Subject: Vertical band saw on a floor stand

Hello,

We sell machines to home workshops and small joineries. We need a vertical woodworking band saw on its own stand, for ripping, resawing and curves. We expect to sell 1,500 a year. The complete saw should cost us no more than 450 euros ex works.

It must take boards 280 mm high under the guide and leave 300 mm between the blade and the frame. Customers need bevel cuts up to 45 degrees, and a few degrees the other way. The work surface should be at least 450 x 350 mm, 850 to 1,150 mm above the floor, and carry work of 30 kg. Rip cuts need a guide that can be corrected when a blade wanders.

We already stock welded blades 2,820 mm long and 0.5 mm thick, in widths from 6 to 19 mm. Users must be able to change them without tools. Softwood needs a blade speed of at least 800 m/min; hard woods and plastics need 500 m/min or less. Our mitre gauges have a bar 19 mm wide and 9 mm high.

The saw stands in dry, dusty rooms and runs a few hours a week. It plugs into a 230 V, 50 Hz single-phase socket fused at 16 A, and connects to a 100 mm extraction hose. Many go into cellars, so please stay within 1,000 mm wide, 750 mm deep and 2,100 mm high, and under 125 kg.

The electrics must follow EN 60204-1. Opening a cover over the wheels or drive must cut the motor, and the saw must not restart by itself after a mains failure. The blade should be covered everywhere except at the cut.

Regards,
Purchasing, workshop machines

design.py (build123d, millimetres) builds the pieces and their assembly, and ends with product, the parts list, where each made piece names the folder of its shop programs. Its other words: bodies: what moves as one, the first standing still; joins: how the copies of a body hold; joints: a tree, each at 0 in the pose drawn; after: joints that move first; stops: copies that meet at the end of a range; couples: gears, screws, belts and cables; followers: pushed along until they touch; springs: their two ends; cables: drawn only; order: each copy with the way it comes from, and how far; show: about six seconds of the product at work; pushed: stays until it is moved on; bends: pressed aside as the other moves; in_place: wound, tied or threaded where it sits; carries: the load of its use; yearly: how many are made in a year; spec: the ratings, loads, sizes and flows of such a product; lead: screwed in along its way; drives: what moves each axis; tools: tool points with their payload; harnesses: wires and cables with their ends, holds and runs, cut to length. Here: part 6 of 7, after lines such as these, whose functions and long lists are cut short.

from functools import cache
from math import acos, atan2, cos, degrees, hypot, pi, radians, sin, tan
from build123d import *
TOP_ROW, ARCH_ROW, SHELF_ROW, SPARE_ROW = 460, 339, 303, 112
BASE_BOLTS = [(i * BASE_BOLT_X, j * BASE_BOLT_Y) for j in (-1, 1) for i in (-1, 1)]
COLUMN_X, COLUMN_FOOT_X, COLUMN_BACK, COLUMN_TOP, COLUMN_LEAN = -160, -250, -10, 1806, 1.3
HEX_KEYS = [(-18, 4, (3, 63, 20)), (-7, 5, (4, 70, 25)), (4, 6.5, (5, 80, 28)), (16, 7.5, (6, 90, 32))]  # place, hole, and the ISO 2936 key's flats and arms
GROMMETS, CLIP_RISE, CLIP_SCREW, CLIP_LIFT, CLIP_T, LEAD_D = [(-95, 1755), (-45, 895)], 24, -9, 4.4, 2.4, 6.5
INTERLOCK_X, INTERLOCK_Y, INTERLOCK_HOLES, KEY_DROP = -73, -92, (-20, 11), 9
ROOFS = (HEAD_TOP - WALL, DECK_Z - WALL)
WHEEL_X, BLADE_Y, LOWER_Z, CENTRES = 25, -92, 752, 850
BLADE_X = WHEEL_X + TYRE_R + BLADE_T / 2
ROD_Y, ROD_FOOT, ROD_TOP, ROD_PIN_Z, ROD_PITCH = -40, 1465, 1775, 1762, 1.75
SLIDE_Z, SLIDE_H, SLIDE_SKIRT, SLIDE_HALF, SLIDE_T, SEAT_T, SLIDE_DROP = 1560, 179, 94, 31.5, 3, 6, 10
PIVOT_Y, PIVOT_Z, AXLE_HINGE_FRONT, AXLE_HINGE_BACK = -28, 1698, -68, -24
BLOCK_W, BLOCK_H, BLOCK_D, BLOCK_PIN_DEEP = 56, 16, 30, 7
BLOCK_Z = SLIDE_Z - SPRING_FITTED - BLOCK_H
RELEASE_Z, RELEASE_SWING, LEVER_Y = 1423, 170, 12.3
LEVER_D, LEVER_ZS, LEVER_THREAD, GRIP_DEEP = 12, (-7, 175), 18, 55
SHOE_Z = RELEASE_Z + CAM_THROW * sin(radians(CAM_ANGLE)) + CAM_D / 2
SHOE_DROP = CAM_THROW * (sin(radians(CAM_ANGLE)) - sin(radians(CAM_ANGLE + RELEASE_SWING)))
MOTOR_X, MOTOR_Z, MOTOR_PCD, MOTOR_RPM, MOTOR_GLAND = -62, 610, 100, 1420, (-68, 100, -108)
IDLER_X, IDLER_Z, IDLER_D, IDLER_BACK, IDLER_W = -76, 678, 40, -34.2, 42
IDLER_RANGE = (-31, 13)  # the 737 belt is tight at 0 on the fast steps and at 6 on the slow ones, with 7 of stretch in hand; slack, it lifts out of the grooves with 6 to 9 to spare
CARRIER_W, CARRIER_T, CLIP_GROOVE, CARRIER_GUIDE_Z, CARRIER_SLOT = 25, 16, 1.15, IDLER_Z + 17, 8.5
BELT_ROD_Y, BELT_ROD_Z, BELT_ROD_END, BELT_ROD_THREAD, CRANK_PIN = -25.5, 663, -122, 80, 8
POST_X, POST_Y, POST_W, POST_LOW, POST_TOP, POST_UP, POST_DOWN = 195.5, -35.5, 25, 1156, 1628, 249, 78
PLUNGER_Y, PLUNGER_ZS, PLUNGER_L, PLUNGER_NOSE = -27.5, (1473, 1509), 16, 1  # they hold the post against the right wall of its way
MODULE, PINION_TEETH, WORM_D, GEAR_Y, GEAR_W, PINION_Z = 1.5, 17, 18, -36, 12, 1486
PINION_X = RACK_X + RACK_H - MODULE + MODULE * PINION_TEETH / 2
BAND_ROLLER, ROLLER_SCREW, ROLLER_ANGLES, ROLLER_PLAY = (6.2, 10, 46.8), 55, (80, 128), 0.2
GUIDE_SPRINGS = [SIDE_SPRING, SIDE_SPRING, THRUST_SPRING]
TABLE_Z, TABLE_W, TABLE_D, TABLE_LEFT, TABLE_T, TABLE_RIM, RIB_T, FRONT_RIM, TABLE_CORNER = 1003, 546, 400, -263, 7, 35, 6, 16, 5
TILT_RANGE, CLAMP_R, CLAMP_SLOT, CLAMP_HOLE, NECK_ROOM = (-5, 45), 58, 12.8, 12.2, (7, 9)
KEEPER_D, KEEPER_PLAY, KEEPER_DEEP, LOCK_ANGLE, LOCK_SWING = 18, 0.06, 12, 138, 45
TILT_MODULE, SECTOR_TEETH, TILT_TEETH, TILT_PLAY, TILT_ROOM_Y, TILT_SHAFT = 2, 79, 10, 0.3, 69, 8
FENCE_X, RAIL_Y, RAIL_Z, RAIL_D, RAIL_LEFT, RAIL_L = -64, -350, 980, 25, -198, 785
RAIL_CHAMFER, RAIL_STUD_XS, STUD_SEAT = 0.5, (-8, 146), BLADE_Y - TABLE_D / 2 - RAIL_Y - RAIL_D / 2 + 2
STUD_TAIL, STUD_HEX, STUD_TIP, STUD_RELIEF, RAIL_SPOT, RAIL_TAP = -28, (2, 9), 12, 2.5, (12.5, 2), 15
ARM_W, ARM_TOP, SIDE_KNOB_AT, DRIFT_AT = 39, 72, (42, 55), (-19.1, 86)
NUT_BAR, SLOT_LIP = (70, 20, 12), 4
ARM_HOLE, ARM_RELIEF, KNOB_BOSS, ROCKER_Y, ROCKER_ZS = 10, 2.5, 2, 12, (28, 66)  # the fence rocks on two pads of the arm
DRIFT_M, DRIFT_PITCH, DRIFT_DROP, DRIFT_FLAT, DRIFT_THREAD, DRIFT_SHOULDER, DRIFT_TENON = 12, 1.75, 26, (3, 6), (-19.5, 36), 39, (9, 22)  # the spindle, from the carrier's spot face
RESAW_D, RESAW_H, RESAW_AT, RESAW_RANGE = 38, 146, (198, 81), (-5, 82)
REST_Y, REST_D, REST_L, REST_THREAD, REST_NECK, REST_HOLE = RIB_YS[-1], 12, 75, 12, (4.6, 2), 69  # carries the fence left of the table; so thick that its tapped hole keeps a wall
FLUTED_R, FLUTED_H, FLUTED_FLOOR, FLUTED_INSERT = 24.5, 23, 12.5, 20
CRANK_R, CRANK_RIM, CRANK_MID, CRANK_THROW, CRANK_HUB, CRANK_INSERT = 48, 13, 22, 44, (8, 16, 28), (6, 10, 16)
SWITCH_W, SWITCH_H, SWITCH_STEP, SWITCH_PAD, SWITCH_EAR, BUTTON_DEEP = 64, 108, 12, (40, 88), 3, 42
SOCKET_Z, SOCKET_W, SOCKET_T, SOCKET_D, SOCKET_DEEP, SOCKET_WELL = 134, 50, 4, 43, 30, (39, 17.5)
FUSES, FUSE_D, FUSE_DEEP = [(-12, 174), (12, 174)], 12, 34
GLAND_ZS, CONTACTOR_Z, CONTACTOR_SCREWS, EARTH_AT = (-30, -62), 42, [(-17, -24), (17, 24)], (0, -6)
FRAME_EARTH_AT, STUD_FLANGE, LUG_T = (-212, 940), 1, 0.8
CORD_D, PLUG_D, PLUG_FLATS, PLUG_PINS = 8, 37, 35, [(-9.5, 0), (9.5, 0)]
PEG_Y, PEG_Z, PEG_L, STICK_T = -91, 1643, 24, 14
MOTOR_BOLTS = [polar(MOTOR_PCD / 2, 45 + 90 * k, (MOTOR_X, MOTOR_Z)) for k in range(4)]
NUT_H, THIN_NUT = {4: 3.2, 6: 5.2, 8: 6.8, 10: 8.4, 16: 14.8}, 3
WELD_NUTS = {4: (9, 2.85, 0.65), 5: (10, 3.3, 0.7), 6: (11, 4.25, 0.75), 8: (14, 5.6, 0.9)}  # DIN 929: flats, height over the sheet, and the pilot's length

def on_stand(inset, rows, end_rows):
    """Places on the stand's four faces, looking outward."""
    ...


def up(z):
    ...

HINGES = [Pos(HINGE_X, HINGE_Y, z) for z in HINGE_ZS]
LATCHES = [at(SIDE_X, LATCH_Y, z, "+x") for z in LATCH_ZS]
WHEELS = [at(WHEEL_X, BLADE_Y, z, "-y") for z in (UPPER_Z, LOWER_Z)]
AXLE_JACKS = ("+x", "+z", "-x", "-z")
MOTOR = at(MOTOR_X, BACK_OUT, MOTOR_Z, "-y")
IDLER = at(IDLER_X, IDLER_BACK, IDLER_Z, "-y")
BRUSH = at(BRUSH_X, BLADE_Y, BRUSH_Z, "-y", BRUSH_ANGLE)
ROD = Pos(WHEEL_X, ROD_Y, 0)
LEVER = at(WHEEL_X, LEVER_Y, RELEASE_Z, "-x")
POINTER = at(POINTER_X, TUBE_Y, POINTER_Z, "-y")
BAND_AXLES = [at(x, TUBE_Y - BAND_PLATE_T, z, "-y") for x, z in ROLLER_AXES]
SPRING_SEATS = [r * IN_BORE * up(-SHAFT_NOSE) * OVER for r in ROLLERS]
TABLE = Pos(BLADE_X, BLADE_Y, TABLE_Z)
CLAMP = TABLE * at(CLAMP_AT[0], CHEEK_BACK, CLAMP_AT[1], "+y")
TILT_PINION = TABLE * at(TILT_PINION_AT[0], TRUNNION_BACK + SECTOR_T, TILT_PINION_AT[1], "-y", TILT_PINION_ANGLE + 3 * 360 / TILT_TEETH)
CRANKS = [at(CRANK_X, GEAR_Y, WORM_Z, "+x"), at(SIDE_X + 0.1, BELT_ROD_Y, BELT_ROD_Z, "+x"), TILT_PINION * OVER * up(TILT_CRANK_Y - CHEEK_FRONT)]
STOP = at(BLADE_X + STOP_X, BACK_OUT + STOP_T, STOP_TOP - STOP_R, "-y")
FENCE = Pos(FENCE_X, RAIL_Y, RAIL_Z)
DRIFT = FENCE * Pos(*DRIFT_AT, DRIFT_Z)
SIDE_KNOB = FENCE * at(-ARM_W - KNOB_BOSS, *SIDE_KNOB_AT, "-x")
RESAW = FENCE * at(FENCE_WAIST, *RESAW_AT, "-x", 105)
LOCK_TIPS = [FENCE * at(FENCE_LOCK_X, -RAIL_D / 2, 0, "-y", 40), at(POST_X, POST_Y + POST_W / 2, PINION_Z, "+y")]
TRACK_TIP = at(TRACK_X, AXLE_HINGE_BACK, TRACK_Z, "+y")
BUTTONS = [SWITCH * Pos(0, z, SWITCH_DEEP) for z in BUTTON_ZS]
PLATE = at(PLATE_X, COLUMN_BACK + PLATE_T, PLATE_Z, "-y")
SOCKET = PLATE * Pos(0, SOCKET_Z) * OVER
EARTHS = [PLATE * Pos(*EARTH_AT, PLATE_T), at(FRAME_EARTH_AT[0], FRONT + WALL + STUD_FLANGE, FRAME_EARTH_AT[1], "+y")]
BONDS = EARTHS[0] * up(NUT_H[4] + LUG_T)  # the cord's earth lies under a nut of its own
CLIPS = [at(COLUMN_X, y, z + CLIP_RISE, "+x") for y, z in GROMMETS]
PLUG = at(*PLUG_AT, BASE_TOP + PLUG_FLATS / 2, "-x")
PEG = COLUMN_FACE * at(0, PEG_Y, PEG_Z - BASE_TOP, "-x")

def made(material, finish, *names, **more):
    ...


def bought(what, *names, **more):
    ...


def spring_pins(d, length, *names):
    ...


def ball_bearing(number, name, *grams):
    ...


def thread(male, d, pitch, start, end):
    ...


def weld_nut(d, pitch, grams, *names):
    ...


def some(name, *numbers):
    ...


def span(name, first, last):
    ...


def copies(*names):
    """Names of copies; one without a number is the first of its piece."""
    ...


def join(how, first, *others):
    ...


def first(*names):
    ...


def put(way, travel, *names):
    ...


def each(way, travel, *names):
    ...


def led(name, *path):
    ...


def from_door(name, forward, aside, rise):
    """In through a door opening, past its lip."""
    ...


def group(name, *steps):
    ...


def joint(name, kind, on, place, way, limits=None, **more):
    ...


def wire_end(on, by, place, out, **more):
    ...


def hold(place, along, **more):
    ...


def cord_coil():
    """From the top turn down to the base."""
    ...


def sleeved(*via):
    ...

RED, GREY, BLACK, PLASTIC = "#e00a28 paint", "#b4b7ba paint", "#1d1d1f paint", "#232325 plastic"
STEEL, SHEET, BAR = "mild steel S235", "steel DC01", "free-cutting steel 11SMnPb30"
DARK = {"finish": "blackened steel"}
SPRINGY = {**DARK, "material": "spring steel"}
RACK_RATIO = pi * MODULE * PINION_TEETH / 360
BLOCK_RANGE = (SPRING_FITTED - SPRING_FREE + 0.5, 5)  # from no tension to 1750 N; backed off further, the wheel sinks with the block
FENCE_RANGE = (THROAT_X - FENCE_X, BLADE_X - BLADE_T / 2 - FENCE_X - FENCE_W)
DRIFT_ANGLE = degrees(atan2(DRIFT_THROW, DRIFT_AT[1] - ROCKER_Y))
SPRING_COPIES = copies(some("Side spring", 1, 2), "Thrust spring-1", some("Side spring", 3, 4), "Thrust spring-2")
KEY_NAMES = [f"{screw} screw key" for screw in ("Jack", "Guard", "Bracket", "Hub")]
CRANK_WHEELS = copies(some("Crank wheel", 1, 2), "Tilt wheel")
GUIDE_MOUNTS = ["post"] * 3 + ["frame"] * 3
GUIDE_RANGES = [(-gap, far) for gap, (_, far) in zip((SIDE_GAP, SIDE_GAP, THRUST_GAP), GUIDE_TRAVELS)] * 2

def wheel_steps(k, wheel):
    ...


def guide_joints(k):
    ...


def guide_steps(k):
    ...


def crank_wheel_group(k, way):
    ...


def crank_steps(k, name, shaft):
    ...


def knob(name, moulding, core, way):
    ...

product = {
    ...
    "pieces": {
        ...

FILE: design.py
        **made(BAR, "zinc steel", "Release lever", threads=[thread(True, LEVER_D, 1.75, (0, 0, LEVER_ZS[0]), (0, 0, LEVER_ZS[0] + LEVER_THREAD))]),
        **made(BAR, "zinc steel", "Belt rod", threads=[thread(True, 8, 1.25, (0, 0, 0), (0, 0, BELT_ROD_THREAD))]),
        **made(BAR, "zinc steel", "Drift spindle", threads=[thread(True, DRIFT_M, DRIFT_PITCH, *((0, 0, z) for z in DRIFT_THREAD))]),
        **made(STEEL, "zinc steel", "Idler carrier",
               threads=[thread(False, 8, 1.25, *((x, BELT_ROD_Z - IDLER_Z, IDLER_BACK - BELT_ROD_Y) for x in (-CARRIER_W / 2, CARRIER_W / 2)))]),
        **made("steel C45", "zinc steel", "Rail stud",
               threads=[thread(True, 10, 1.5, (0, 0, STUD_TAIL), (0, 0, STUD_HEX[0])), thread(True, 8, 1.25, (0, 0, STUD_SEAT), (0, 0, STUD_SEAT + STUD_TIP))]),
        **made("steel C45", "blackened steel", "Fence rest", threads=[thread(True, 6, 1, (0, 0, 0), (0, 0, -REST_THREAD))]),
        **made("steel C45", "chrome", "Fence rail", threads=[thread(False, 8, 1.25, (RAIL_D / 2 - 2, 0, x - RAIL_LEFT), (-5, 0, x - RAIL_LEFT)) for x in RAIL_STUD_XS]),
        **made(BAR, "zinc steel", "Bearing spacer", "Idler shaft", "Worm collar", "Guide shaft", "Latch bush", "Crank hub"),
        **made(BAR, "blackened steel", "Guide bush", "Guide stem", "Band roller", "Drift cam", "Drift collar", "Tilt boss", "Tilt spindle"),
        **made("steel C45", "blackened steel", "Upper axle", "Lower axle", "Rack", "Post pinion", "Worm", "Worm spindle", "Tilt pinion", "Trunnion keeper"),
        **made("PA6", "white plastic", "Fence pad"),
        **made("PTFE slideway liner", "#4f7f78 plastic", "Seat liner"),
        **made("spring steel", "blackened steel", "Tension spring", "Side spring", "Thrust spring"),
        **made("aluminium A356", "#303032 paint", "Upper wheel", "Lower wheel"),
        **made("aluminium A356", "aluminium", "Wheel pulley", "Post bracket", "Guide body"),
        **made("aluminium 6061-T6", "aluminium", "Motor pulley", "Idler", "Resaw bar"),
        **made("aluminium 6063-T6", "aluminium", "Fence"),
        **made("aluminium 5052-H32", "aluminium", "Tension scale"),
        **made("cast iron", "steel", "Table"),
        **made("cast iron", GREY, "Trunnion", "Trunnion support"),
        **made("cast iron", RED, "Fence carrier"),
        **made("ductile iron", BLACK, "Axle hinge"),
        **made("PA6-GF30", PLASTIC, "Door knob", "Drift lock knob", "Tension handwheel"),
        **made("bakelite", PLASTIC, "Lobe knob", "Drift knob", "Small knob", "Crank wheel", "Tilt wheel"),
        **made("ABS", PLASTIC, "Post cap", "Dust port", "Table insert", "Blade sheath"),
        **made("ABS V0", PLASTIC, "Switch box"),
        **made("PP", "#f59a0c plastic", "Push stick"),
        **made("spring steel", "blackened steel", "Guard band", flexible=True),
        **made("PC", "clear", "Door window", "Side window", "Blade shield"),
        **made("rubber PU", "#a8946a plastic", "Tyre"),

        **bought("ISO 8678 M6x12 carriage bolt", "Stand bolt", **DARK, grams=6, threads=[thread(True, 6, 1, (0, 0, -3.2), (0, 0, -12))]),
        **bought("ISO 8678 M6x20 carriage bolt", "Latch bolt", finish="zinc steel", grams=8, threads=[thread(True, 6, 1, (0, 0, -3.2), (0, 0, -20))]),
        **bought("DIN 603 M12x80 carriage bolt", "Clamp bolt", finish="zinc steel", grams=88, threads=[thread(True, 12, 1.75, (0, 0, -50), (0, 0, -80))]),
        **bought("DIN 923 M4x2 shoulder screw with locking patch", "Pointer screw", **DARK, grams=2, threads=[thread(True, 4, 0.7, (0, 0, 0), (0, 0, -6))]),
        **bought("DIN 923 M6x5 shoulder screw with locking patch", "Carrier screw", **DARK, grams=7, threads=[thread(True, 6, 1, (0, 0, 0), (0, 0, -9))]),
        **bought("plastic wing knob M5x25", "Guide knob", "Stem knob", "Flap knob", finish=PLASTIC, grams=7, threads=[thread(True, 5, 0.8, (0, 0, 0), (0, 0, -25))]),
        **bought("ISO4032 M4", "Earth nut", "Socket nut"), **bought("ISO10511 M4", "Earth lock nut"), **bought("ISO7040 M6", "Stand nut", **DARK), **bought("CLINCH M5", "Band nut", "Flap nut"),
        **weld_nut(4, 0.7, 1.1, "Column nut", "Web nut"), **weld_nut(5, 0.8, 1.7, "Deck nut"), **weld_nut(6, 1, 2.4, "Peg nut"), **weld_nut(8, 1.25, 5, "Post lock nut"),
        **bought("ISO 13918 PT weld stud M4x12", "Frame earth stud", finish="steel", material=STEEL, grams=1.2, threads=[thread(True, 4, 0.7, (0, 0, STUD_FLANGE), (0, 0, 12))]),
        **bought("DIN 6798 A serrated lock washer 4.3", "Earth washer", **SPRINGY, grams=0.1),
        **bought("ISO4032 M8", "Stop nut"), **bought("ISO4032 M10", "Rail nut"), **bought("ISO4032 M16", "Axle nut"),
        **bought("ISO4035 M12", "Rod nut", **DARK), **bought("ISO7040 M6", "Lock nut", "Latch nut"), **bought("DIN315 M8", "Wing nut"),
        **bought("ISO7089 M4", "Door switch washer", "Key washer", "Shield washer"), **bought("ISO7089 M5", "Guard washer", "Band washer", **DARK),
        **bought("ISO7089 M6", "Motor washer", "Brush washer"), **bought("ISO7089 M8", "Fence washer", "Base washer", "Idler washer"),
        **bought("ISO7089 M10", "Stem washer", "Rail washer"), **bought("ISO7089 M12", "Clamp washer"),
        **bought("spacer sleeve 8 x 6.2 x 24", "Peg sleeve", **DARK, grams=4),
        **bought("spacer sleeve 10 x 5.5 x 6", "Flap spacer", **DARK, grams=2.6),
        **bought("ISO 7093 large washer 8", "Hub washer", "Side washer", finish="zinc steel", grams=6), **bought("ISO 7093 large washer 5", "Guide washer", finish="zinc steel", grams=1.2),
        **bought("knurled steel insert M12, 20 x 12.5", "Drift lock nut", finish="zinc steel", grams=20,
                 threads=[thread(False, DRIFT_M, DRIFT_PITCH, (0, 0, 0), (0, 0, FLUTED_FLOOR))]),
        **bought("knurled steel insert M6, 10 x 16", "Handle insert", finish="zinc steel", grams=6, threads=[thread(False, 6, 1, (0, 0, 0), (0, 0, CRANK_INSERT[2]))]),
        **bought("countersunk knurled rivet nut M5", "Rivet nut", finish="zinc steel", material=STEEL, grams=1.7, threads=[thread(False, 5, 0.8, (0, 0, 0), (0, 0, -11))]),
        **bought("ISO4762 M6x55", "Roller screw", finish="zinc steel"), **bought("ISO4762 M6x55", "Keeper screw", **DARK),
        **bought("ISO4035 M6", "Roller nut", finish="zinc steel"), **bought("ISO4762 M5x16", "Band plate screw", **DARK),
        **bought("DIN 127 split lock washer 8", "Hub lock washer", "Base lock washer", "Support lock washer", **SPRINGY, grams=1.7),
        **bought("DIN 127 split lock washer 6", "Motor lock washer", "Pulley lock washer", **SPRINGY, grams=0.9), **bought("DIN 127 split lock washer 16", "Axle washer", **SPRINGY, grams=9),
        **bought("wave spring washer 6.4 x 12 x 0.2, free height 1.2, 30 N at 0.6", "Latch wave washer", "Stop wave washer", **SPRINGY, flexible=True, grams=0.13),
        **bought("ISO7380 M4x8", "Bush screw", "Holder screw", "Index screw", **DARK), **bought("ISO7380 M4x6", "Key screw", "Sheath screw", **DARK),
        **bought("ISO7380 M4x10", "Panel screw", "Clip screw", "Shield screw", **DARK), **bought("ISO7380 M4x16", "Door switch screw", finish="zinc steel"),
        **bought("ISO4017 M8x25", "Base screw", finish="zinc steel"), **bought("ISO7380 M4x20", "Earth stud", finish="zinc steel"),
        **bought("ISO10642 M4x12", "Hinge screw", **DARK), **bought("ISO10642 M4x16", "Rack screw", **DARK),
        **bought("ISO4762 M5x8", "Band screw", **DARK), **bought("ISO4762 M5x16", "Indicator screw"), **bought("ISO4762 M5x12", "Guard screw", **DARK),
        **bought("ISO4762 M6x16", "Bracket screw", finish="zinc steel"), **bought("ISO4762 M6x30", "Pulley screw"), **bought("ISO4762 M6x35", "Peg screw", **DARK),
        **bought("ISO4762 M8x16", "Hub screw", finish="zinc steel"), **bought("ISO7380 M6x12", "Foot screw", **DARK),
        **bought("ISO4762 M8x30", "Support screw"), **bought("ISO4762 M8x25", "Trunnion screw"),
        **bought("ISO4017 M6x20", "Motor bolt"), **bought("ISO4017 M6x25", "Stop block bolt", "Brush bolt"),
        **bought("ISO4026 M6x10", "Levelling screw"), **bought("ISO4017 M8x35", "Stop bolt"), **bought("ISO4017 M8x45", "Lock bolt"),
        **bought("ISO4017 M8x70", "Tracking bolt", "Small knob bolt"),
        **bought("ISO4026 M4x4", "Collar screw"), **bought("ISO4026 M5x10", "Cam screw"), **bought("ISO4026 M6x16", "Jack screw", **DARK),
        **bought("ISO4026 M8x10", "Axle screw", **DARK),
        **bought("spring plunger M8x16 with acetal nose and locking patch, 45 N at half of its 2 mm stroke", "Post plunger", **DARK, grams=4,
                 threads=[thread(True, 8, 1.25, (0, 0, PLUNGER_NOSE), (0, 0, PLUNGER_NOSE + PLUNGER_L))]),
        **bought("ISO4026 M6x8", "Pulley set screw"), **bought("TAPPING 4.2x13", "Port screw"),
        **spring_pins(3, 14, "Worm pin"), **spring_pins(3, 16, "Crank pin", "Tilt pin"), **spring_pins(3, 12, "Foot pin"),
        **spring_pins(4, 16, "Pointer pin", "Stem pin"), **spring_pins(4, 22, "Handwheel pin"), **spring_pins(5, 16, "Post stop pin", "Sector pin"),
        **bought("ISO 8734 hardened dowel pin 8x28", "Pinion pin", finish="steel", grams=11),
        **bought("ISO2338 10x100", "Slide pin"),
        **bought("DIN 472 circlip 40", "Wheel circlip", **SPRINGY, flexible=True, grams=5),
        **bought("DIN 472 circlip 28", "Idler ring", **SPRINGY, flexible=True, grams=1.8),
        **bought("DIN 471 circlip 12", "Idler circlip", **SPRINGY, flexible=True, grams=0.6),
        **bought("DIN 705 set collar 8", "Set collar", finish="zinc steel", grams=9, threads=[thread(False, 4, 0.7, (-8, 0, 4), (-4, 0, 4))]),
        **ball_bearing("6203", "Wheel", 22, 43), **ball_bearing("6001", "Idler", 7, 15), **ball_bearing("6000", "Guide", 6, 13),
        **bought("thrust ball bearing 51100", "Thrust shaft washer", "Thrust housing washer", finish="steel", grams=10),
        **bought("band saw blade 2820 x 15.6 x 0.5, 3 teeth an inch", "Blade", **SPRINGY, flexible=True, grams=160),
        **bought("ribbed belt 8PJ737", "Belt", finish="black rubber", material="rubber", grams=54),
        **bought("single-phase induction motor IEC 80 B14, 230 V 1.1 kW 1420 rpm, with capacitor, 4 N m spring-applied brake fed from the motor's terminals, and NC thermal contact on its own terminals", "Motor case", finish=BLACK, grams=16000,
                 threads=[thread(False, 6, 1, (x - MOTOR_X, z - MOTOR_Z, 0), (x - MOTOR_X, z - MOTOR_Z, -18)) for x, z in MOTOR_BOLTS]),
        **bought("single-phase induction motor IEC 80 B14, 230 V 1.1 kW 1420 rpm, with capacitor, 4 N m spring-applied brake fed from the motor's terminals, and NC thermal contact on its own terminals", "Motor shaft", finish="steel", grams=160),
        **bought("polyamide hinge 40 x 40", "Hinge frame leaf", "Hinge door leaf", finish=PLASTIC, material="PA6-GF30", grams=5),
        **bought("polyamide hinge 40 x 40", "Hinge pin", finish="steel", material="stainless steel 303", grams=4),
        **{name: {"bought": f"ISO 2936 hexagon key {flats}", **DARK, "grams": round(0.007 * flats ** 2 * (long + short))}
           for name, (_, _, (flats, long, short)) in zip(KEY_NAMES, HEX_KEYS)},
        **bought("flat pot magnet 10 x 4.5, NdFeB", "Band magnet", finish="zinc steel", grams=2.5),
        **bought("wheel brush 24 mm, nylon bristles", "Brush", finish=PLASTIC, grams=12),
        **bought("ribbed push-on lever grip 12 x 65", "Lever grip", finish=PLASTIC, material="TPE", grams=16),
        **bought("crank handle M6 x 48", "Crank handle", finish=PLASTIC, grams=20, threads=[thread(True, 6, 1, (0, 0, 0), (0, 0, -12))]),
        **bought("adjustable clamp lever M12", "Table lock lever", finish=BLACK, grams=120, threads=[thread(False, 12, 1.75, (0, 0, 0), (0, 0, 34))]),
        **bought("adjustable clamp lever M8x30", "Resaw lever", finish=BLACK, grams=55, threads=[thread(True, 8, 1.25, (0, 0, 0), (0, 0, -30))]),
        **bought("key-operated door interlock switch, 2 NC, 250 V 10 A", "Door switch", finish=PLASTIC, grams=35,
                 threads=[thread(False, 4, 0.7, (x, 0, 0), (x, 0, -16)) for x in INTERLOCK_HOLES]),
        **bought("angled actuator key of the door interlock", "Door key", finish="steel", material="stainless steel 304", grams=7),
        **bought("panel fuse holder 5 x 20, 250 V, with fuse T 2 A H", "Fuse holder", finish=PLASTIC, grams=8, threads=[thread(True, FUSE_D, 1, (0, 0, 0), (0, 0, -11))]),
        **bought("panel nut M12x1", "Fuse nut", finish=PLASTIC, grams=0.5, threads=[thread(False, FUSE_D, 1, (0, 0, 0), (0, 0, 3))]),
        **bought("22 mm push button, 2 NO, 250 V 5 A", "Start button body", finish="chrome", grams=25, threads=[thread(True, 22, 1, (0, 0, 0), (0, 0, -16))]),
        **bought("22 mm push button, 2 NO, 250 V 5 A", "Start button cap", finish="#1479d6 plastic", grams=3),
        **bought("22 mm mushroom stop button, 2 NC, 250 V 5 A", "Stop button body", finish=PLASTIC, grams=25, threads=[thread(True, 22, 1, (0, 0, 0), (0, 0, -16))]),
        **bought("22 mm mushroom stop button, 2 NC, 250 V 5 A", "Stop button cap", finish="#e8284a plastic", grams=8),
        **bought("ring nut M22x1", "Button nut", finish=PLASTIC, grams=2, threads=[thread(False, 22, 1, (0, 0, 0), (0, 0, 5))]),
        **bought("mini contactor 3 NO and 1 NO auxiliary, 12 A AC-3, coil 230 V", "Contactor", finish="grey plastic", grams=180,
                 threads=[thread(False, 4, 0.7, (x, y, 0), (x, y, 10)) for x, y in CONTACTOR_SCREWS]),
        **bought("CEE 7/3 flange socket 50 x 50, 250 V 16 A, with twin terminals", "Lamp socket", finish=PLASTIC, grams=38),
        **bought("rubber dust cover for a CEE 7/3 socket", "Socket cover", finish="black rubber", material="rubber", grams=7),
        **bought("GLAND M16", "Cable gland", finish=PLASTIC),
        **bought("moulded CEE 7/7 mains plug, 250 V 16 A", "Mains plug", finish=PLASTIC, material="PVC", grams=45),
        **bought("gland lock nut M16x1.5", "Gland nut", finish=PLASTIC, grams=1, threads=[thread(False, 16, 1.5, (0, 0, 0), (0, 0, 4))]),
        **bought("nylon P-clip 6.5 mm", "Cable clip", finish=PLASTIC, material="PA6", grams=0.5),
        **bought("rubber membrane grommet 20, IP67 on leads of 4 to 7", "Grommet", finish="black rubber", material="rubber", grams=2),
    },
    "bodies": {
        "frame": copies("Base"),

        **{f"{which} door": copies(f"{which.title()} door", f"Latch bush-{k}", f"Bush screw-{k}", f"Door key-{k}", f"Key plate-{k}",
                                   *(some(n, 2 * k - 1, 2 * k) for n in ("Hinge door leaf", "Nut plate", "Key washer", "Key screw")), span("Hinge screw", 4 * k - 3, 4 * k), more)
           for k, which, more in ((1, "upper", ["Door window"]), (2, "lower", copies("Blade shield", "Nut plate-5", span("Shield washer", 1, 4), some("Shield screw", 1, 2))))},
        "upper latch": copies("Door knob-1"),
        "lower latch": copies("Door knob-2"),
        "motor": copies("Motor shaft", "Motor pulley", some("Pulley set screw", 1, 2)),
        "lower wheel": copies("Lower wheel", "Tyre-2", some("Wheel bearing outer", 3, 4), some("Wheel circlip", 3, 4), "Wheel pulley",
                              span("Pulley lock washer", 1, 3), span("Pulley screw", 1, 3)),
        "upper wheel": copies("Upper wheel", "Tyre-1", some("Wheel bearing outer", 1, 2), some("Wheel circlip", 1, 2)),
        "belt crank": copies("Belt rod", "Set collar", "Collar screw", "Crank wheel-2", "Crank hub-2", "Handle insert-2", "Crank handle-2", "Crank pin-2"),
        "idler slide": copies("Idler carrier", "Idler shaft", some("Idler bearing inner", 1, 2), "Idler circlip", "Idler washer", "Carrier screw"),
        "idler": copies("Idler", some("Idler bearing outer", 1, 2), some("Idler ring", 1, 2)),
        "release": copies("Release cam", "Release lever", "Lever grip"),
        "shoe": copies("Lifting shoe", "Thrust housing washer"),
        "tension": copies("Tension rod", some("Rod nut", 1, 2), "Stem washer", "Tension stem", "Stem pin", "Tension handwheel", "Handwheel pin", "Thrust shaft washer"),
        "tension block": copies("Tension block", "Pointer pin"),
        "pointer": copies("Pointer"),
        "wheel slide": copies("Slide bracket", some("Slide seat", 1, 2), "Tracking boss", "Slide pin"),
        "tracking": copies("Axle hinge", "Upper axle", some("Wheel bearing inner", 1, 2), "Bearing spacer-1", "Hub washer-1", "Hub lock washer-1", "Hub screw-1"),
        "tracking knob": copies("Tracking bolt", "Lobe knob-3"),
        "wing nut": copies("Wing nut"),
        "post crank": copies("Worm spindle", "Worm", "Worm pin", "Worm collar", "Crank wheel-1", "Crank hub-1", "Handle insert-1", "Crank handle-1", "Crank pin-1"),
        "post pinion": copies("Post pinion"),
        # Only the guard band's lower end moves with the post; the rest slides over its rollers and along its track
        "post": copies("Guide post", "Rack", some("Rack screw", 1, 2), "Post stop pin", "Guard side", "Guard channel", "Guard bracket", some("Guard screw", 1, 2), "Guard band",
                       some("Guard washer", 1, 2), "Band washer", "Band screw", "Band nut", "Band magnet", "Flap nut", "Flap spacer", "Guard flap", "Flap knob", "Guide body-1", "Guide stem-1", "Stem knob-1",
                       "Post foot", "Foot screw", "Foot pin", SPRING_COPIES[:3]),
        "post lock": copies("Lock bolt-2", "Lobe knob-2"),
        **{f"band roller {k}": some("Band roller", k) for k in (1, 2)},
        **{f"guide {name} {k}": [f"{piece}-{k}" for piece in pieces] for k in range(1, 7) for name, pieces in
           (("shaft", ("Guide shaft", "Guide bush", "Guide bearing inner", "Guide washer")), ("bearing", ("Guide bearing outer",)), ("knob", ("Guide knob",)))},
        "table": copies("Table", "Table insert", span("Levelling screw", 1, 4), "Table pin", "Trunnion", span("Trunnion screw", 1, 4), "Tilt sector",
                        some("Sector pin", 1, 2), "Stop bolt", "Fence rest",
                        "Stop nut", "Fence rail", some("Rail stud", 1, 2), span("Rail washer", 1, 4), some("Rail nut", 1, 2)),
        "tilt crank": copies("Tilt pinion", "Tilt spindle", "Tilt pin", "Tilt wheel", "Crank hub-3", "Handle insert-3", "Crank handle-3", "Crank pin-3"),
        "table lock": copies("Table lock lever"),
        "clamp bolt": copies("Clamp bolt"),
        "stop block": copies("Stop block"),
        "fence": copies("Fence carrier"),
        "drift": copies("Fence nut bar"),
        "fence face": copies("Fence", "Fence pad"),
        "side knob": copies("Small knob bolt", "Small knob", "Side washer"),
        "drift knob": copies("Drift spindle", "Drift knob", "Drift cam", "Cam screw"),
        "drift lock": copies("Drift lock nut", "Drift lock knob", "Drift collar"),
        "resaw bar": copies("Resaw bar", "Fence washer"),
        "resaw lever": copies("Resaw lever"),
        "fence lock": copies("Lock bolt-1", "Lobe knob-1"),
        "start": copies("Start button cap"),
        "stop": copies("Stop button cap"),
        "push stick": copies("Push stick"),
    },
    "joins": [  # welds are MIG fillets, stitched on long seams; nuts are projection-welded, and the earth stud is stud-welded
        *(j for k in range(1, 5) for j in join("weld", f"Leg-{k}", f"Foot plate-{k}")),
        *join("weld", "Base", span("Base sleeve", 1, 4), "Column", "Lower back", "Lower side"),
        *join("weld", "Column", "Column web", "Column cap", "Peg nut", "Frame earth stud", span("Column nut", 1, 18)),
        *join("weld", "Column web", some("Web nut", 1, 2)), *join("weld", "Lower deck", "Support pad", some("Deck nut", 1, 2)),
        *join("weld", "Column web", "Lower back", "Upper back", "Blade channel", "Column stiffener", "Upper roof", "Lower deck"),
        *join("weld", "Lower back", "Lower side", "Lower deck", "Rear brace", "Axle boss", "Guide lug", "Brush bracket", "Support pad"),
        *join("weld", "Rear brace", "Axle boss", some("Brace cap", 1, 2)), *join("weld", "Lower side", "Lower deck"),
        *join("weld", "Upper back", "Upper roof", "Upper side", "Upper floor", "Left way", "Right way", "Left brace", "Right brace", "Strut", "Release boss",
              "Post lock nut"),
        *join("weld", "Upper side", "Upper roof", "Spindle boss", "Floor end"), *join("weld", "Upper floor", "Band track", "Band cover"),
        *join("weld", "Column stiffener", "Scale bracket", "Upper back", "Upper floor", "Left brace"), *join("weld", "Upper roof", "Left way", "Right way"),
        *join("weld", "Left way", "Left brace"), *join("weld", "Right brace", "Right way", "Upper side", "Strut"),
        *join("crimp", "Left way", "Rivet nut-1"), *join("crimp", "Strut", some("Rivet nut", 2, 3)),
        *join("weld", "Upper door", "Key plate-1"), *join("weld", "Lower door", "Key plate-2"),
        *join("weld", "Slide bracket", some("Slide seat", 1, 2), "Tracking boss"), *join("weld", "Guard channel", "Guard side", "Guard bracket"),
        *join("snap", "Upper door", "Door window"), *join("snap", "Upper side", "Side window"), *join("snap", "Upper roof", "Post cap"),
        *join("snap", "Column web", some("Grommet", 1, 2)),
        *join("press", "Upper wheel", some("Wheel bearing outer", 1, 2)), *join("snap", "Upper wheel", some("Wheel circlip", 1, 2)),
        *join("press", "Lower wheel", some("Wheel bearing outer", 3, 4)), *join("snap", "Lower wheel", some("Wheel circlip", 3, 4)),
        *join("press", "Idler", some("Idler bearing outer", 1, 2)), *join("press", "Idler carrier", "Idler shaft"),
        *join("snap", "Idler shaft", "Idler circlip"), *join("snap", "Idler", some("Idler ring", 1, 2)),
        *join("press", "Axle hinge", "Upper axle"), *join("press", "Slide bracket", "Slide pin"), *join("press", "Tension block", "Pointer pin"),
        *join("press", "Tension stem", "Stem pin", "Handwheel pin"), *join("press", "Tension rod", "Thrust shaft washer"),
        *join("press", "Release lever", "Lever grip"),
        *join("press", "Guide post", "Post stop pin", "Foot pin"), *join("press", "Post bracket", "Pinion pin"),
        *join("press", "Worm spindle", "Worm pin", "Crank pin-1"), *join("press", "Belt rod", "Crank pin-2"),
        *join("press", "Guide body-1", "Guide stem-1"), *join("press", "Guide body-2", "Guide stem-2"),
        *join("press", "Table", "Table pin"), *join("rests", "Table insert", "Table"), *join("press", "Trunnion", some("Sector pin", 1, 2)),
        *join("press", "Tilt sector", some("Sector pin", 1, 2)), *join("press", "Tilt spindle", "Tilt pin", "Crank pin-3"),
        *join("glue", "Trunnion support", "Trunnion keeper", "Tilt boss", "Seat liner"),
        *join("glue", "Scale bracket", "Tension scale"), *join("glue", "Fence", "Fence pad"), *join("glue", "Guard side", "Band magnet"),
        *join("glue", "Upper wheel", "Tyre-1"), *join("glue", "Lower wheel", "Tyre-2"),
        *join("overmould", "Lock bolt-1", "Lobe knob-1"), *join("overmould", "Lock bolt-2", "Lobe knob-2"),
        *join("overmould", "Tracking bolt", "Lobe knob-3"), *join("overmould", "Drift spindle", "Drift knob"),
        *join("overmould", "Small knob bolt", "Small knob"), *join("overmould", "Drift lock nut", "Drift lock knob"),
        *(j for k in (1, 2, 3) for insert in ("Crank hub", "Handle insert") for j in join("overmould", f"{insert}-{k}", CRANK_WHEELS[k - 1])),
        *join("press", "Guard side", "Band nut"), *join("press", "Guard channel", "Flap nut"), *join("rests", "Mains plug", "Base"), *(j for key in KEY_NAMES for j in join("rests", key, "Tool holder")),
        *join("press", "Lamp socket", "Socket cover"),
    ],
    "joints": [  # knobs, levers and nuts on threads have the range that they work in; they turn on beyond it, and most screw right off
        joint("motor", "hinge", "frame", MOTOR, "+y"),
        joint("lower wheel", "hinge", "frame", WHEELS[1], "+y"),
        joint("belt crank", "hinge", "frame", CRANKS[1], "+x", [-v * 360 / 1.25 for v in IDLER_RANGE[::-1]]),
        joint("idler slide", "slide", "frame", IDLER, "+x", IDLER_RANGE),
        joint("idler", "hinge", "idler slide", IDLER, "+y"),
        # The lever is swung by hand both ways. At 0 the cam stands past centre; from 130 on the stem washer keeps the spring, and the cam bears only the wheel's weight
        joint("release", "hinge", "frame", LEVER, "-y", (0, RELEASE_SWING)),
        joint("shoe", "slide", "frame", ROD * up(SHOE_Z), "+z", (-SHOE_DROP, 0.1)),
        joint("tension", "hinge", "shoe", ROD * up(ROD_FOOT), "-z", [v * 360 / ROD_PITCH for v in BLOCK_RANGE]),
        joint("tension block", "slide", "shoe", ROD * up(BLOCK_Z), "+z", BLOCK_RANGE),
        joint("pointer", "hinge", "frame", POINTER, "-y", (-36, 6)),
        joint("wheel slide", "slide", "frame", ROD * up(PIVOT_Z), "+z", (-SLIDE_DROP, 0)),  # the blade holds it at 0; a longer one lets it rise
        joint("tracking knob", "screw", "wheel slide", TRACK_TIP, "-y", (-500, 500), pitch=1.25, after={"wing nut": 540}, holds_by=copies("Wing nut", "Tracking boss")),
        joint("wing nut", "screw", "tracking knob", TRACK_TIP, "+y", (0, 540), pitch=1.25),
        joint("tracking", "hinge", "wheel slide", (WHEEL_X, PIVOT_Y, PIVOT_Z), "-x", (-0.9, 0.9)),
        joint("upper wheel", "hinge", "tracking", WHEELS[0], "+y"),
        joint("post lock", "screw", "frame", LOCK_TIPS[1], "+y", (0, 360), pitch=1.25),
        joint("post", "slide", "frame", (POST_X, POST_Y, PINION_Z), "+z", (-POST_DOWN, POST_UP), after={"post lock": 360}, holds_by=copies("Lock bolt-2", "Guide post")),
        joint("post pinion", "hinge", "frame", (PINION_X, GEAR_Y, PINION_Z), "+y"),
        joint("post crank", "hinge", "frame", CRANKS[0], "+x"),
        *(joint(f"band roller {k + 1}", "hinge", "frame", axle * up(ROLLER_SCREW / 2), "-y") for k, axle in enumerate(BAND_AXLES)),
        *(j for k in range(1, 7) for j in guide_joints(k)),
        joint("clamp bolt", "slide", "frame", CLAMP, "-y", (0, 1.75 * LOCK_SWING / 360), after={"table lock": LOCK_SWING}),
        joint("table lock", "screw", "clamp bolt", CLAMP, "+y", (0, LOCK_SWING), pitch=1.75),
        joint("stop block", "hinge", "frame", STOP, "+y", holds_by=copies("Stop wave washer", "Stop block")),
        joint("table", "hinge", "frame", TABLE, "+y", TILT_RANGE, after={"table lock": LOCK_SWING, "stop block": 90}, holds_by=copies("Clamp bolt", "Trunnion")),
        joint("tilt crank", "hinge", "frame", TILT_PINION, "+y"),
        joint("fence", "slide", "table", FENCE, "+x", FENCE_RANGE, after={"fence lock": 360, "post lock": 360, "post": 120}, holds_by=copies("Lock bolt-1", "Fence rail")),
        joint("fence lock", "screw", "fence", LOCK_TIPS[0], "-y", (0, 360), pitch=1.25),
        joint("drift", "hinge", "fence", FENCE * Pos(0, ROCKER_Y, ROCKER_ZS[0]), "+z", (-DRIFT_ANGLE, DRIFT_ANGLE)),
        joint("side knob", "screw", "drift", SIDE_KNOB, "-x", (0, 360), pitch=1.25),
        joint("fence face", "slide", "drift", FENCE * Pos(SLOT_LIP, *SIDE_KNOB_AT), "+y", (0, 100), after={"side knob": 360}, comes_out=True,
              holds_by=copies("Fence nut bar", "Fence")),
        joint("drift knob", "screw", "fence", DRIFT, "+z", (-90, 90), pitch=DRIFT_PITCH, after={"side knob": 360, "drift lock": 180}, holds_by=copies("Drift collar", "Fence carrier")),
        joint("drift lock", "screw", "drift knob", DRIFT, "+z", (0, 180), pitch=DRIFT_PITCH),
        joint("resaw bar", "slide", "fence face", RESAW, "+y", RESAW_RANGE, after={"resaw lever": 60}, holds_by=copies("Resaw bar", "Fence")),
        joint("resaw lever", "screw", "resaw bar", RESAW, "-x", (0, 60), pitch=1.25),
        *(joint(f"{which} latch", "hinge", "frame", LATCHES[k], "-x", holds_by=copies(f"Latch wave washer-{k + 1}", f"Door knob-{k + 1}"))
          for k, which in enumerate(("upper", "lower"))),
        *(joint(f"{which} door", "hinge", "frame", HINGES[2 * k], "-z", (0, 180), after={f"{which} latch": 90}, holds_by="hand")
          for k, which in enumerate(("upper", "lower"))),
        joint("start", "slide", "frame", BUTTONS[0], "+y", (0, 3)),
        joint("stop", "slide", "frame", BUTTONS[1], "+y", (0, 4)),
        joint("push stick", "hinge", "frame", PEG * up(WELD_NUTS[6][1] + STICK_T / 2), PEG.z_axis, slack=True),
    ],
    "stops": [
        {"joint": "release", "at": 0, "between": copies("Release lever", "Release boss")},
        {"joint": "release", "at": RELEASE_SWING, "between": copies("Release lever", "Release boss")},
        {"joint": "wheel slide", "at": 0, "between": copies("Tyre-1", "Blade")},
        {"joint": "post", "at": -POST_DOWN, "between": copies("Post stop pin", "Bracket cover")},
        {"joint": "post", "at": POST_UP, "between": copies("Guard bracket", "Post bracket")},
        *({"joint": "table", "at": angle, "between": copies("Trunnion", "Clamp bolt")} for angle in TILT_RANGE),
        *({"joint": "resaw bar", "at": end, "between": copies("Resaw lever", "Fence")} for end in RESAW_RANGE),
        *({"joint": f"guide shaft {k}", "at": end, "between": [f"Guide bearing outer-{k}", "Blade-1"] if end < 0 else [f"Guide knob-{k}", f"Guide body-{(k + 2) // 3}"]}
          for k in range(1, 7) for end in GUIDE_RANGES[k - 1]),
    ],
    "couples": [
        {"follows": "lower wheel", "drive": "motor", "between": copies("Wheel pulley", "Motor pulley"), "belt": "Belt-1"},
        {"follows": "idler", "drive": "motor", "between": copies("Idler", "Motor pulley"), "belt": "Belt-1", "crossed": True},
        {"follows": "upper wheel", "drive": "lower wheel", "between": some("Tyre", 1, 2), "belt": "Blade-1"},
        {"follows": "idler slide", "drive": "belt crank", "ratio": -1.25 / 360, "between": copies("Idler carrier", "Belt rod")},
        {"follows": "tension block", "drive": "tension", "ratio": ROD_PITCH / 360, "between": copies("Tension block", "Tension rod")},
        {"follows": "post pinion", "drive": "post", "ratio": 1 / RACK_RATIO, "between": copies("Post pinion", "Rack")},
        {"follows": "post crank", "drive": "post pinion", "ratio": -PINION_TEETH, "between": copies("Worm", "Post pinion")},
        {"follows": "tilt crank", "drive": "table", "ratio": -SECTOR_TEETH / TILT_TEETH, "between": copies("Tilt pinion", "Tilt sector")},
    ],
    "followers": [{"joint": "shoe", "between": copies("Lifting shoe", "Release cam"), "toward": -1},
                  {"joint": "wheel slide", "between": copies("Slide seat-2", "Stem washer"), "toward": 1},
                  {"joint": "pointer", "between": copies("Pointer", "Pointer pin"), "pushed": True},
                  {"joint": "drift", "between": copies("Fence", "Drift cam"), "pushed": True},
                  {"joint": "tracking", "between": copies("Axle hinge", "Tracking bolt"), "toward": -1}],
    "springs": [{"copy": "Tension spring-1", "from": ["tension block", [WHEEL_X, ROD_Y, BLOCK_Z + BLOCK_H]], "to": ["wheel slide", [WHEEL_X, ROD_Y, SLIDE_Z]]},
                *({"copy": SPRING_COPIES[k], "from": [f"guide shaft {k + 1}", list(seat.position)], "to": [GUIDE_MOUNTS[k], list((seat * up(GUIDE_SPRINGS[k % 3][0])).position)]}
                  for k, seat in enumerate(SPRING_SEATS))],
    "bends": [*(copies("Guard band", f"Band roller-{k}") for k in (1, 2)), copies("Belt", "Idler")],
    "drives": [{"joint": "motor", "by": copies("Motor case", "Motor shaft"), "rated": 7.4, "peak": 16, "speed": 6 * MOTOR_RPM, "brake": True}],
    "tools": [{"on": "Table-1", "at": [BLADE_X, BLADE_Y - 50, TABLE_Z], "payload_kg": 30}],
    "carries": [{"on": ["Table-1"], "newtons": 300}],
    # Supply: 230 V single phase, 7 A, by a 3 x 1.5 cord from a socket fused at 16 A, straight to the contactor. The earth lies under its own nut
    # on a stud in the cable plate; from there it goes to the motor, the lamp socket and a stud welded in the column.
    # Motor: 1.1 kW, switched in both poles by the contactor, on a 5 x 1.5 cable; two cores lead its thermal contact into the coil's circuit. Its brake is fed across the same two poles, in the terminal box.
    # The plug goes in either way round, so both poles are treated as live. Fuses, T 2 A in each pole: the lamp socket (0.5 A for a work lamp) and the control.
    # Control, 230 V 0.03 A on 0.75 wires, in each pole: fuse, stop button, upper and lower door switch, start button beside a holding contact (poles 3 and 4).
    # Between the two lie the thermal contact and the coil (terminals 5), so no single earth fault starts the saw or keeps it from stopping (EN 60204-1, 9.4.3).
    # An overload drops the contactor, and only the start button brings it in again.
    "harnesses": [{
        "name": "Saw", "after": "Fuse nut-1",
        "ends": {
            "mains": wire_end("Mains plug-1", "mould", PLUG, "+x", fitted_in_place=True),
            "cord": hold(PLATE * Pos(0, GLAND_ZS[1], 18), "-y", by="strip"),
            "lead": hold(PLATE * Pos(0, GLAND_ZS[0], 18), "-y", by="strip"),
            "motor": wire_end("Motor case-1", "screw", MOTOR * Pos(*MOTOR_GLAND), "-x", fitted_in_place=True),
            "earth": wire_end("Earth stud-1", "ring M4", EARTHS[0] * up(NUT_H[4]), "+x", row=[0, -1, 0]),
            "bonds": wire_end("Earth stud-1", "ring M4", BONDS * up(NUT_H[4]), "-x", row=[0, -1, 0]),
            **{f"fuse{k + 1}": wire_end(f"Fuse holder-{k + 1}", "solder", PLATE * Pos(x, z, FUSE_DEEP), "-y", row=[1, 0, 0], pitch=6) for k, (x, z) in enumerate(FUSES)},
            "frame": wire_end("Frame earth stud-1", "ring M4", EARTHS[1] * up(NUT_H[4]), "+z", row=[0, 1, 0], after="Earth nut-2"),
            **{name: wire_end("Contactor-1", "ferrule", PLATE * Pos(0, CONTACTOR_Z + z, 36), way, row=[1, 0, 0], pitch=9)
               for name, z, way in (("line", 29, "+z"), ("load", -29, "-z"))},
            **{name: wire_end(f"{name.title()} button body-1", "screw", b * up(-BUTTON_DEEP), "+y", row=[1, 0, 0], pitch=5) for name, b in zip(("start", "stop"), BUTTONS)},
            "socket": wire_end("Lamp socket-1", "screw", SOCKET * up(-SOCKET_DEEP), "-y", row=[1, 0, 0], pitch=9),
            "upper": wire_end("Door switch-1", "screw", Pos(INTERLOCK_X - 49, GROMMETS[0][0], ROOFS[0] - 7), "-x", row=[0, 1, 0], pitch=3),
            "lower": wire_end("Door switch-2", "screw", Pos(INTERLOCK_X - 42, INTERLOCK_Y + 16, ROOFS[1] - 7), "+y", row=[1, 0, 0], pitch=3),
        },
        "holds": {
            **{f"gland {k + 1}": hold(PLATE * Pos(0, z, -15), "-y", by=f"Cable gland-{k + 1}") for k, z in enumerate(GLAND_ZS)},
            **{f"clip {k + 1}": hold(c * up(CLIP_LIFT), "+z", by=f"Cable clip-{k + 1}") for k, c in enumerate(CLIPS)},
            **{name: hold(PLATE * Pos(0, z, 68), "+z") for name, z in (("foot", -25), ("middle", 22), ("head", 90))},
        },
        "runs": [
            ["mains", 1835, *cord_coil(), [60, 35, 528], [-20, 0, 528], [-95, 0, 530], [-155, 25, 565], [-185, 48, 660], [-198, 50, 890], "gland 2", 33, "cord"],
            ["motor", 332, [-163, 80, 740], [-172, 56, 830], [-181, 52, 940], "gland 1", 33, "lead"],
            sleeved("cord", 70, "foot"), sleeved("lead", 55, "foot"),
            ["earth", 110, "foot"], ["bonds", 100, "foot"], ["load", 50, "foot"], ["foot", 50, "middle", 75, "head"], ["stop", 75, "middle"], ["start", 75, "middle"], ["line", 45, "head"],
            ["socket", 70, "head"], ["fuse1", 115, "head"], ["fuse2", 115, "head"], ["frame", 260, [-205, -100, 930], [-200, -95, 860], [-195, -80, 900], "foot"],
            sleeved("head", 693, [-185, -95, 1400], [-175, -95, 1735], [COLUMN_X, *GROMMETS[0]], "clip 1", 42, "upper"),
            sleeved("foot", 150, [-180, -65, 900], [COLUMN_X, *GROMMETS[1]], "clip 2", 65, "lower"),
        ],
        "wires": [
            ["L", "cord.1", "line.1", "1.5 mm2 brown", 7.5], ["N", "cord.2", "line.2", "1.5 mm2 blue", 7.5], ["PE", "cord.3", "earth.1", "1.5 mm2 green-yellow"],
            ["L", "line.1", "fuse1.1", "1.5 mm2 brown", 0.5], ["LF", "fuse1.2", "socket.1", "0.75 mm2 brown", 0.5],
            ["N", "line.2", "fuse2.1", "1.5 mm2 blue", 0.5], ["NF", "fuse2.2", "socket.3", "0.75 mm2 blue", 0.5],
            ["U1", "load.1", "lead.1", "1.5 mm2 brown", 7], ["U2", "load.2", "lead.2", "1.5 mm2 blue", 7],
            *(["PE", "bonds.1", end, "1.5 mm2 green-yellow"] for end in ("lead.3", "socket.2", "frame.1")),
            *([*wire, "0.75 mm2 red", 0.03] for wire in (("LF", "socket.1", "stop.1"), ("LS1", "stop.2", "upper.1"), ("LS2", "upper.2", "lower.1"),
                                                         ("LS3", "lower.2", "start.1"), ("LS3", "start.1", "line.3"), ("T1", "start.2", "load.3"))),
            *([*wire, "0.75 mm2 black", 0.03] for wire in (("NF", "socket.3", "stop.3"), ("NS1", "stop.4", "upper.3"), ("NS2", "upper.4", "lower.3"), ("NS3", "lower.4", "start.3"),
                                                           ("NS3", "start.3", "load.4"), ("A2", "start.4", "line.4"), ("A2", "start.4", "line.5"))),
            ["T1", "load.3", "lead.4", "1.5 mm2 black", 0.03], ["T2", "lead.5", "load.5", "1.5 mm2 grey", 0.03],
        ],
        "cables": [{"kind": "3x1.5 cable", "d": CORD_D, "from": "mains", "to": "cord",
                    "cores": [["L", "1", "1", "brown", 7.5], ["N", "2", "2", "blue", 7.5], ["PE", "3", "3", "green-yellow"]]},
                   {"kind": "5x1.5 cable", "d": 8.8, "from": "motor", "to": "lead",
                    "cores": [["U1", "1", "1", "brown", 7], ["U2", "2", "2", "blue", 7], ["PE", "3", "3", "green-yellow"],
                              ["T1", "4", "4", "black", 0.03], ["T2", "5", "5", "grey", 0.03]]}],
    }],
    "order": [
        *(group(f"leg {k}", first(f"Leg-{k}"), put("-z", 20, f"Foot plate-{k}")) for k in range(1, 5)),
        first("Shelf"), put("-y", 100, "@leg 1"), put("-y", 100, "@leg 2"), put("+y", 100, "@leg 3"), put("+y", 100, "@leg 4"),
        put("+z", 200, some("Arch panel", 1, 2)), put("+z", 100, some("End panel", 1, 2)),
        *(put(way, 20, span("Stand bolt", *n)) for way, n in zip(("-y", "+y", "-x", "+x"), ((1, 6), (7, 12), (13, 16), (17, 20)))),
        *(led(f"Stand nut-{k + 1}", s.z_axis.direction * -20, (-s.position.X / 2, -s.position.Y / 2, 0))
          for k, s in enumerate(on_stand(0, (TOP_ROW, ARCH_ROW), (TOP_ROW,)) + on_stand(0, (SHELF_ROW,), (SHELF_ROW,)))),

        group("floor", first("Upper floor"), *each("+z", 30, "Band track", "Band cover")),
        group("rear brace", first("Rear brace"), put("-x", 20, "Brace cap-1"), put("+x", 20, "Brace cap-2")),
        group("column", first("Column"), *(led(span("Column nut", *n), (0, lift, 0), (100, 0, 0)) for n, lift in (((1, 12), 5), ((13, 18), -5))), put("+x", 100, "Frame earth stud")),
        group("web", first("Column web"), put("-x", 20, some("Web nut", 1, 2))), group("deck", first("Lower deck"), put("-z", 20, some("Deck nut", 1, 2))),
        group("weldment", first("Base"), put("-z", 30, span("Base sleeve", 1, 4)), put("+z", 30, "@column"), put("+x", 450, "@web"), put("+z", 20, "Column cap"),
              put("+x", 30, "Lower back", "Upper back"), put("+y", 220, "@rear brace", "Release boss", "Post lock nut"), put("+y", 260, "Axle boss"),
              put("-y", 200, "Column stiffener", "Guide lug", "Brush bracket", "Left way", "Right way"), put("-y", 200, "Left brace", "Right brace", "Support pad"),
              *each("-y", 200, "Strut", "Scale bracket", "Lower side", "@deck", "@floor", "Upper side", "Upper roof", "Blade channel"), put("+x", 40, "Spindle boss"),
              put("-z", 20, "Floor end"), put("-x", 20, "Peg nut")),
        put("+z", 50, "@weldment"),
        *(led(f"Base {name}-{k + 1}", (0, 0, -26), (-x, -y, 0), (0, 0, -100), (0, -250, 0))
          for name in ("washer", "lock washer", "screw") for k, (x, y) in enumerate(BASE_BOLTS)),
        led("Post cap", (0, 0, -110), (0, -150, 0)), put("+x", 30, "Side window"), put("+x", 15, some("Grommet", 1, 2)),
        led("Tension scale", (0, -0.5, 0), (15, 0, 50), (0, -100, 0)),
        *(led(f"Door switch-{k}", (0, 0, -15), (0, -100, 0)) for k in (1, 2)), *each("+z", 25, span("Door switch washer", 1, 4), span("Door switch screw", 1, 4)),
        *each("+x", 15, some("Cable clip", 1, 2), some("Clip screw", 1, 2)), put("-y", 100, span("Rivet nut", 1, 3)),
        *each("+y", 40, "Tool holder", some("Holder screw", 1, 2)), put("+z", 100, KEY_NAMES),

        put("-y", 170, "Release cam"), group("lever", first("Release lever"), put("-x", 70, "Lever grip")), put("-x", 30, "@lever"),
        group("axle", first("Axle hinge"), put("-y", 30, "Upper axle")),
        group("tension unit", first("Slide bracket"), put("-y", 50, some("Slide seat", 1, 2)), put("+y", 20, "Tracking boss"), put("-y", 70, "@axle"),
              *each("-y", 50, "Rod nut-1", "Rod nut-2"), put("-z", 260, "Tension rod"), *each("-z", 130, "Tension spring", "Tension block"),
              put("+z", 50, "Stem washer"), put("-y", 20, "Pointer pin"), put("-z", 20, "Thrust shaft washer", "Thrust housing washer"), put("-z", 20, "Lifting shoe")),
        from_door("@tension unit", 55, 0, -15), put("+x", 110, "Slide pin"),
        group("handwheel", first("Tension stem"), put("+z", 50, "Tension handwheel"), put("-y", 70, "Handwheel pin")),
        put("+z", 60, "@handwheel"), put("-y", 120, "Stem pin"),
        knob("tracking moulding", "Lobe knob-3", "Tracking bolt", "+y"), group("tracking knob", first("@tracking moulding"), put("-y", 50, "Wing nut")),
        put("+y", 40, "@tracking knob"),
        *each("-y", 100, "Indicator plate", "Indicator screw", "Pointer", "Pointer screw"),

        group("bracket", first("Post bracket"), put("-y", 40, "Pinion pin", span("Jack screw", 1, 4)), put("-x", 30, some("Post plunger", 1, 2))),
        from_door("@bracket", 45, -15, 0), put("+y", 25, span("Bracket screw", 1, 4)),
        *crank_steps(1, "post crank", "Worm spindle"),
        group("post", first("Guide post"), put("+x", 20, "Rack"), put("+x", 25, some("Rack screw", 1, 2)), put("-y", 20, "Post stop pin"),
              *each("-z", 40, "Foot pin", "Post foot", "Foot screw")),
        led("@post", (0, 0, -200), (0, -200, 0)), *(from_door(n, 45, -15, 0) for n in ("Post pinion", "Worm", "Worm collar")), put("+x", 70, "@post crank"),
        *(from_door(n, 45, -15, 0) for n in ("Worm pin", "Bracket cover", span("Bracket screw", 5, 8))),
        knob("post lock", "Lobe knob-2", "Lock bolt-2", "+y"), put("+y", 30, "@post lock"),
        group("upper guide", *guide_steps(1)), put("-y", 120, "@upper guide"), put("-x", 20, "Stem knob-1"),
        group("guard", first("Guard side"), put("+x", 30, "Band nut"), put("+x", 40, "Guard channel"), put("+y", 30, "Flap nut"), put("+y", 20, "Guard bracket"), put("-x", 20, "Band magnet")),
        put("-y", 130, "@guard"), *each("-x", 20, some("Guard washer", 1, 2), some("Guard screw", 1, 2)),
        *(group(f"band roller {k}", first(screw), *each("+y", 60, f"Band roller-{k}", f"Roller nut-{k}")) for k, screw in ((1, "Roller screw"), (2, "Keeper screw"))),
        led("Band plate", (0, -2, 0), (-25, 0, 30), (0, -130, 0)), put("-y", 100, some("Band plate screw", 1, 2)),
        *each("-y", 100, "@band roller 1", "@band roller 2"), {"put": ["Guard band-1"], "in_place": "threaded"},
        *each("-x", 20, "Band washer", "Band screw"),

        group("tilt spindle", first("Tilt spindle"), put("-y", 30, "Tilt pinion"), put(tuple(TILT_PINION.y_axis.direction), 40, "Tilt pin"), put("+y", 160, "Tilt boss")),
        crank_wheel_group(3, "+y"),
        group("support", first("Trunnion support"), put("+z", 60, "Seat liner"), *each("+y", 40, "Trunnion keeper", "@tilt spindle"), put("+y", 30, "@crank wheel 3"),
              put(tuple(TILT_PINION.y_axis.direction), 70, "Crank pin-3"), put("+y", 20, "Crank handle-3")),
        put("+y", 60, "@support"), *each("-y", 130, span("Support lock washer", 1, 4), span("Support screw", 1, 4)), *each("-y", 30, "Tilt pointer", "Index screw"),
        *each("+y", 40, "Stop block", "Stop wave washer", "Stop block bolt"), put("-y", 20, "Lock nut-2"),

        put("+y", 220, "Motor case", "Motor shaft"), *(put("-y", 130, span(n, 1, 4)) for n in ("Motor washer", "Motor lock washer", "Motor bolt")),
        put("-y", 130, "Motor pulley"), *(led(f"Pulley set screw-{k}", out, (0, -130, 0)) for k, out in ((1, (40, 0, 0)), (2, (0, 0, 40)))),
        group("idler roller", first("Idler"), put("+y", 20, "Idler ring-1"), put("-y", 20, "Idler ring-2"),
              put("-y", 20, "Idler bearing inner-1", "Idler bearing outer-1"), put("+y", 20, "Idler bearing inner-2", "Idler bearing outer-2")),
        group("idler", first("Idler carrier"), put("-y", 40, "Idler shaft"), put("-y", 40, "@idler roller"), put("-y", 10, "Idler circlip")),
        put("-y", 130, "@idler"), *(led(n, (0, 20, 0), (0, 0, 10), (-200, 0, 0)) for n in ("Idler washer", "Carrier screw")),
        *crank_steps(2, "belt crank", "Belt rod"),
        led("Set collar", (-20, 0, 0), (0, -130, 0)), put("+x", 400, "@belt crank"), from_door("Collar screw", 20, -15, 0),
        put("-y", 200, "Lower axle"), *(put(way, 15, f"Axle screw-{k + 1}") for k, way in enumerate(AXLE_JACKS)), *each("+y", 40, "Axle washer", "Axle nut"),
        put("+y", 200, "Dust port"), put("-y", 130, some("Port screw", 1, 2)),
        group("lower wheel", *wheel_steps(2, "Lower wheel"), put("+y", 30, "Wheel pulley"), *each("+y", 70, span("Pulley lock washer", 1, 3), span("Pulley screw", 1, 3))),
        group("upper wheel", *wheel_steps(1, "Upper wheel")),
        # The endless belt is hung slack over the axle before the wheel goes on, and is then led onto its steps
        {"put": ["Belt-1"], "in_place": "threaded"}, put("-y", 130, "@lower wheel"), put("-y", 100, "@upper wheel"),
        *(put("-y", 40, some(n, 1, 2)) for n in ("Hub washer", "Hub lock washer", "Hub screw")),
        put("-y", 130, "Brush"), *(led(n, BRUSH.y_axis.direction * out, (0, -130, 0)) for n, out in (("Brush bolt", 26), ("Brush washer", -12), ("Lock nut-1", -10))),

        group("trunnion", first("Trunnion"), put("+y", 20, "Tilt sector"), put("+y", 25, some("Sector pin", 1, 2))),
        group("table", first("Table"), put("-z", 30, "@trunnion"), put("-z", 70, span("Trunnion screw", 1, 4)), put("-z", 20, "Stop nut"), put("-z", 50, "Stop bolt"),
              put("-z", 30, span("Levelling screw", 1, 4)), put("-x", 20, "Fence rest")),
        led("@table", (0, -17, 0), (8, 0, 24), (0, 0, 25), (600, 0, 0)), put("-y", 200, "Clamp bolt"), *each("+y", 50, "Clamp washer", "Table lock lever"),
        group("lower guide", *guide_steps(2)), put("-y", 300, "@lower guide"), led("Stem knob-2", (0, 0, -20), (0, -130, 0)),
        led("Lower guard", (0, 0, 31), (0, -65, 0), (0, 0, -20), (0, -250, 0)), *(led(some(n, 3, 4), (0, 0, 20), (0, -250, 0)) for n in ("Guard washer", "Guard screw")),
        *(led(n, (0, 0, 70), (0, -250, 0)) for n in ("Blade sheath", some("Sheath screw", 1, 2))),
        {"put": ["Blade-1"], "in_place": "threaded"}, led("Table insert", (0, 0, 10), (0, 250, 0)), put("-y", 40, "Table pin"),
        *each("-y", 50, "Flap spacer", "Guard flap", "Flap knob"),
        group("rail", first("Fence rail"), put("+y", 30, some("Rail stud", 1, 2)), put("+y", 40, some("Rail washer", 1, 2))),
        put("-y", 60, "@rail"), *each("+y", 20, some("Rail washer", 3, 4), some("Rail nut", 1, 2)),

        knob("drift moulding", "Drift knob", "Drift spindle", "+z"), knob("drift lock", "Drift lock knob", "Drift lock nut", "+z"),
        knob("side knob", "Small knob", "Small knob bolt", "-x"), knob("fence lock", "Lobe knob-1", "Lock bolt-1", "-y"),
        group("drift knob", first("@drift moulding"), put("-z", 80, "@drift lock"), put("-z", 60, "Drift collar")),
        group("fence face", first("Fence"), put("-z", 10, "Fence pad"), put("-y", 120, "Fence nut bar")),
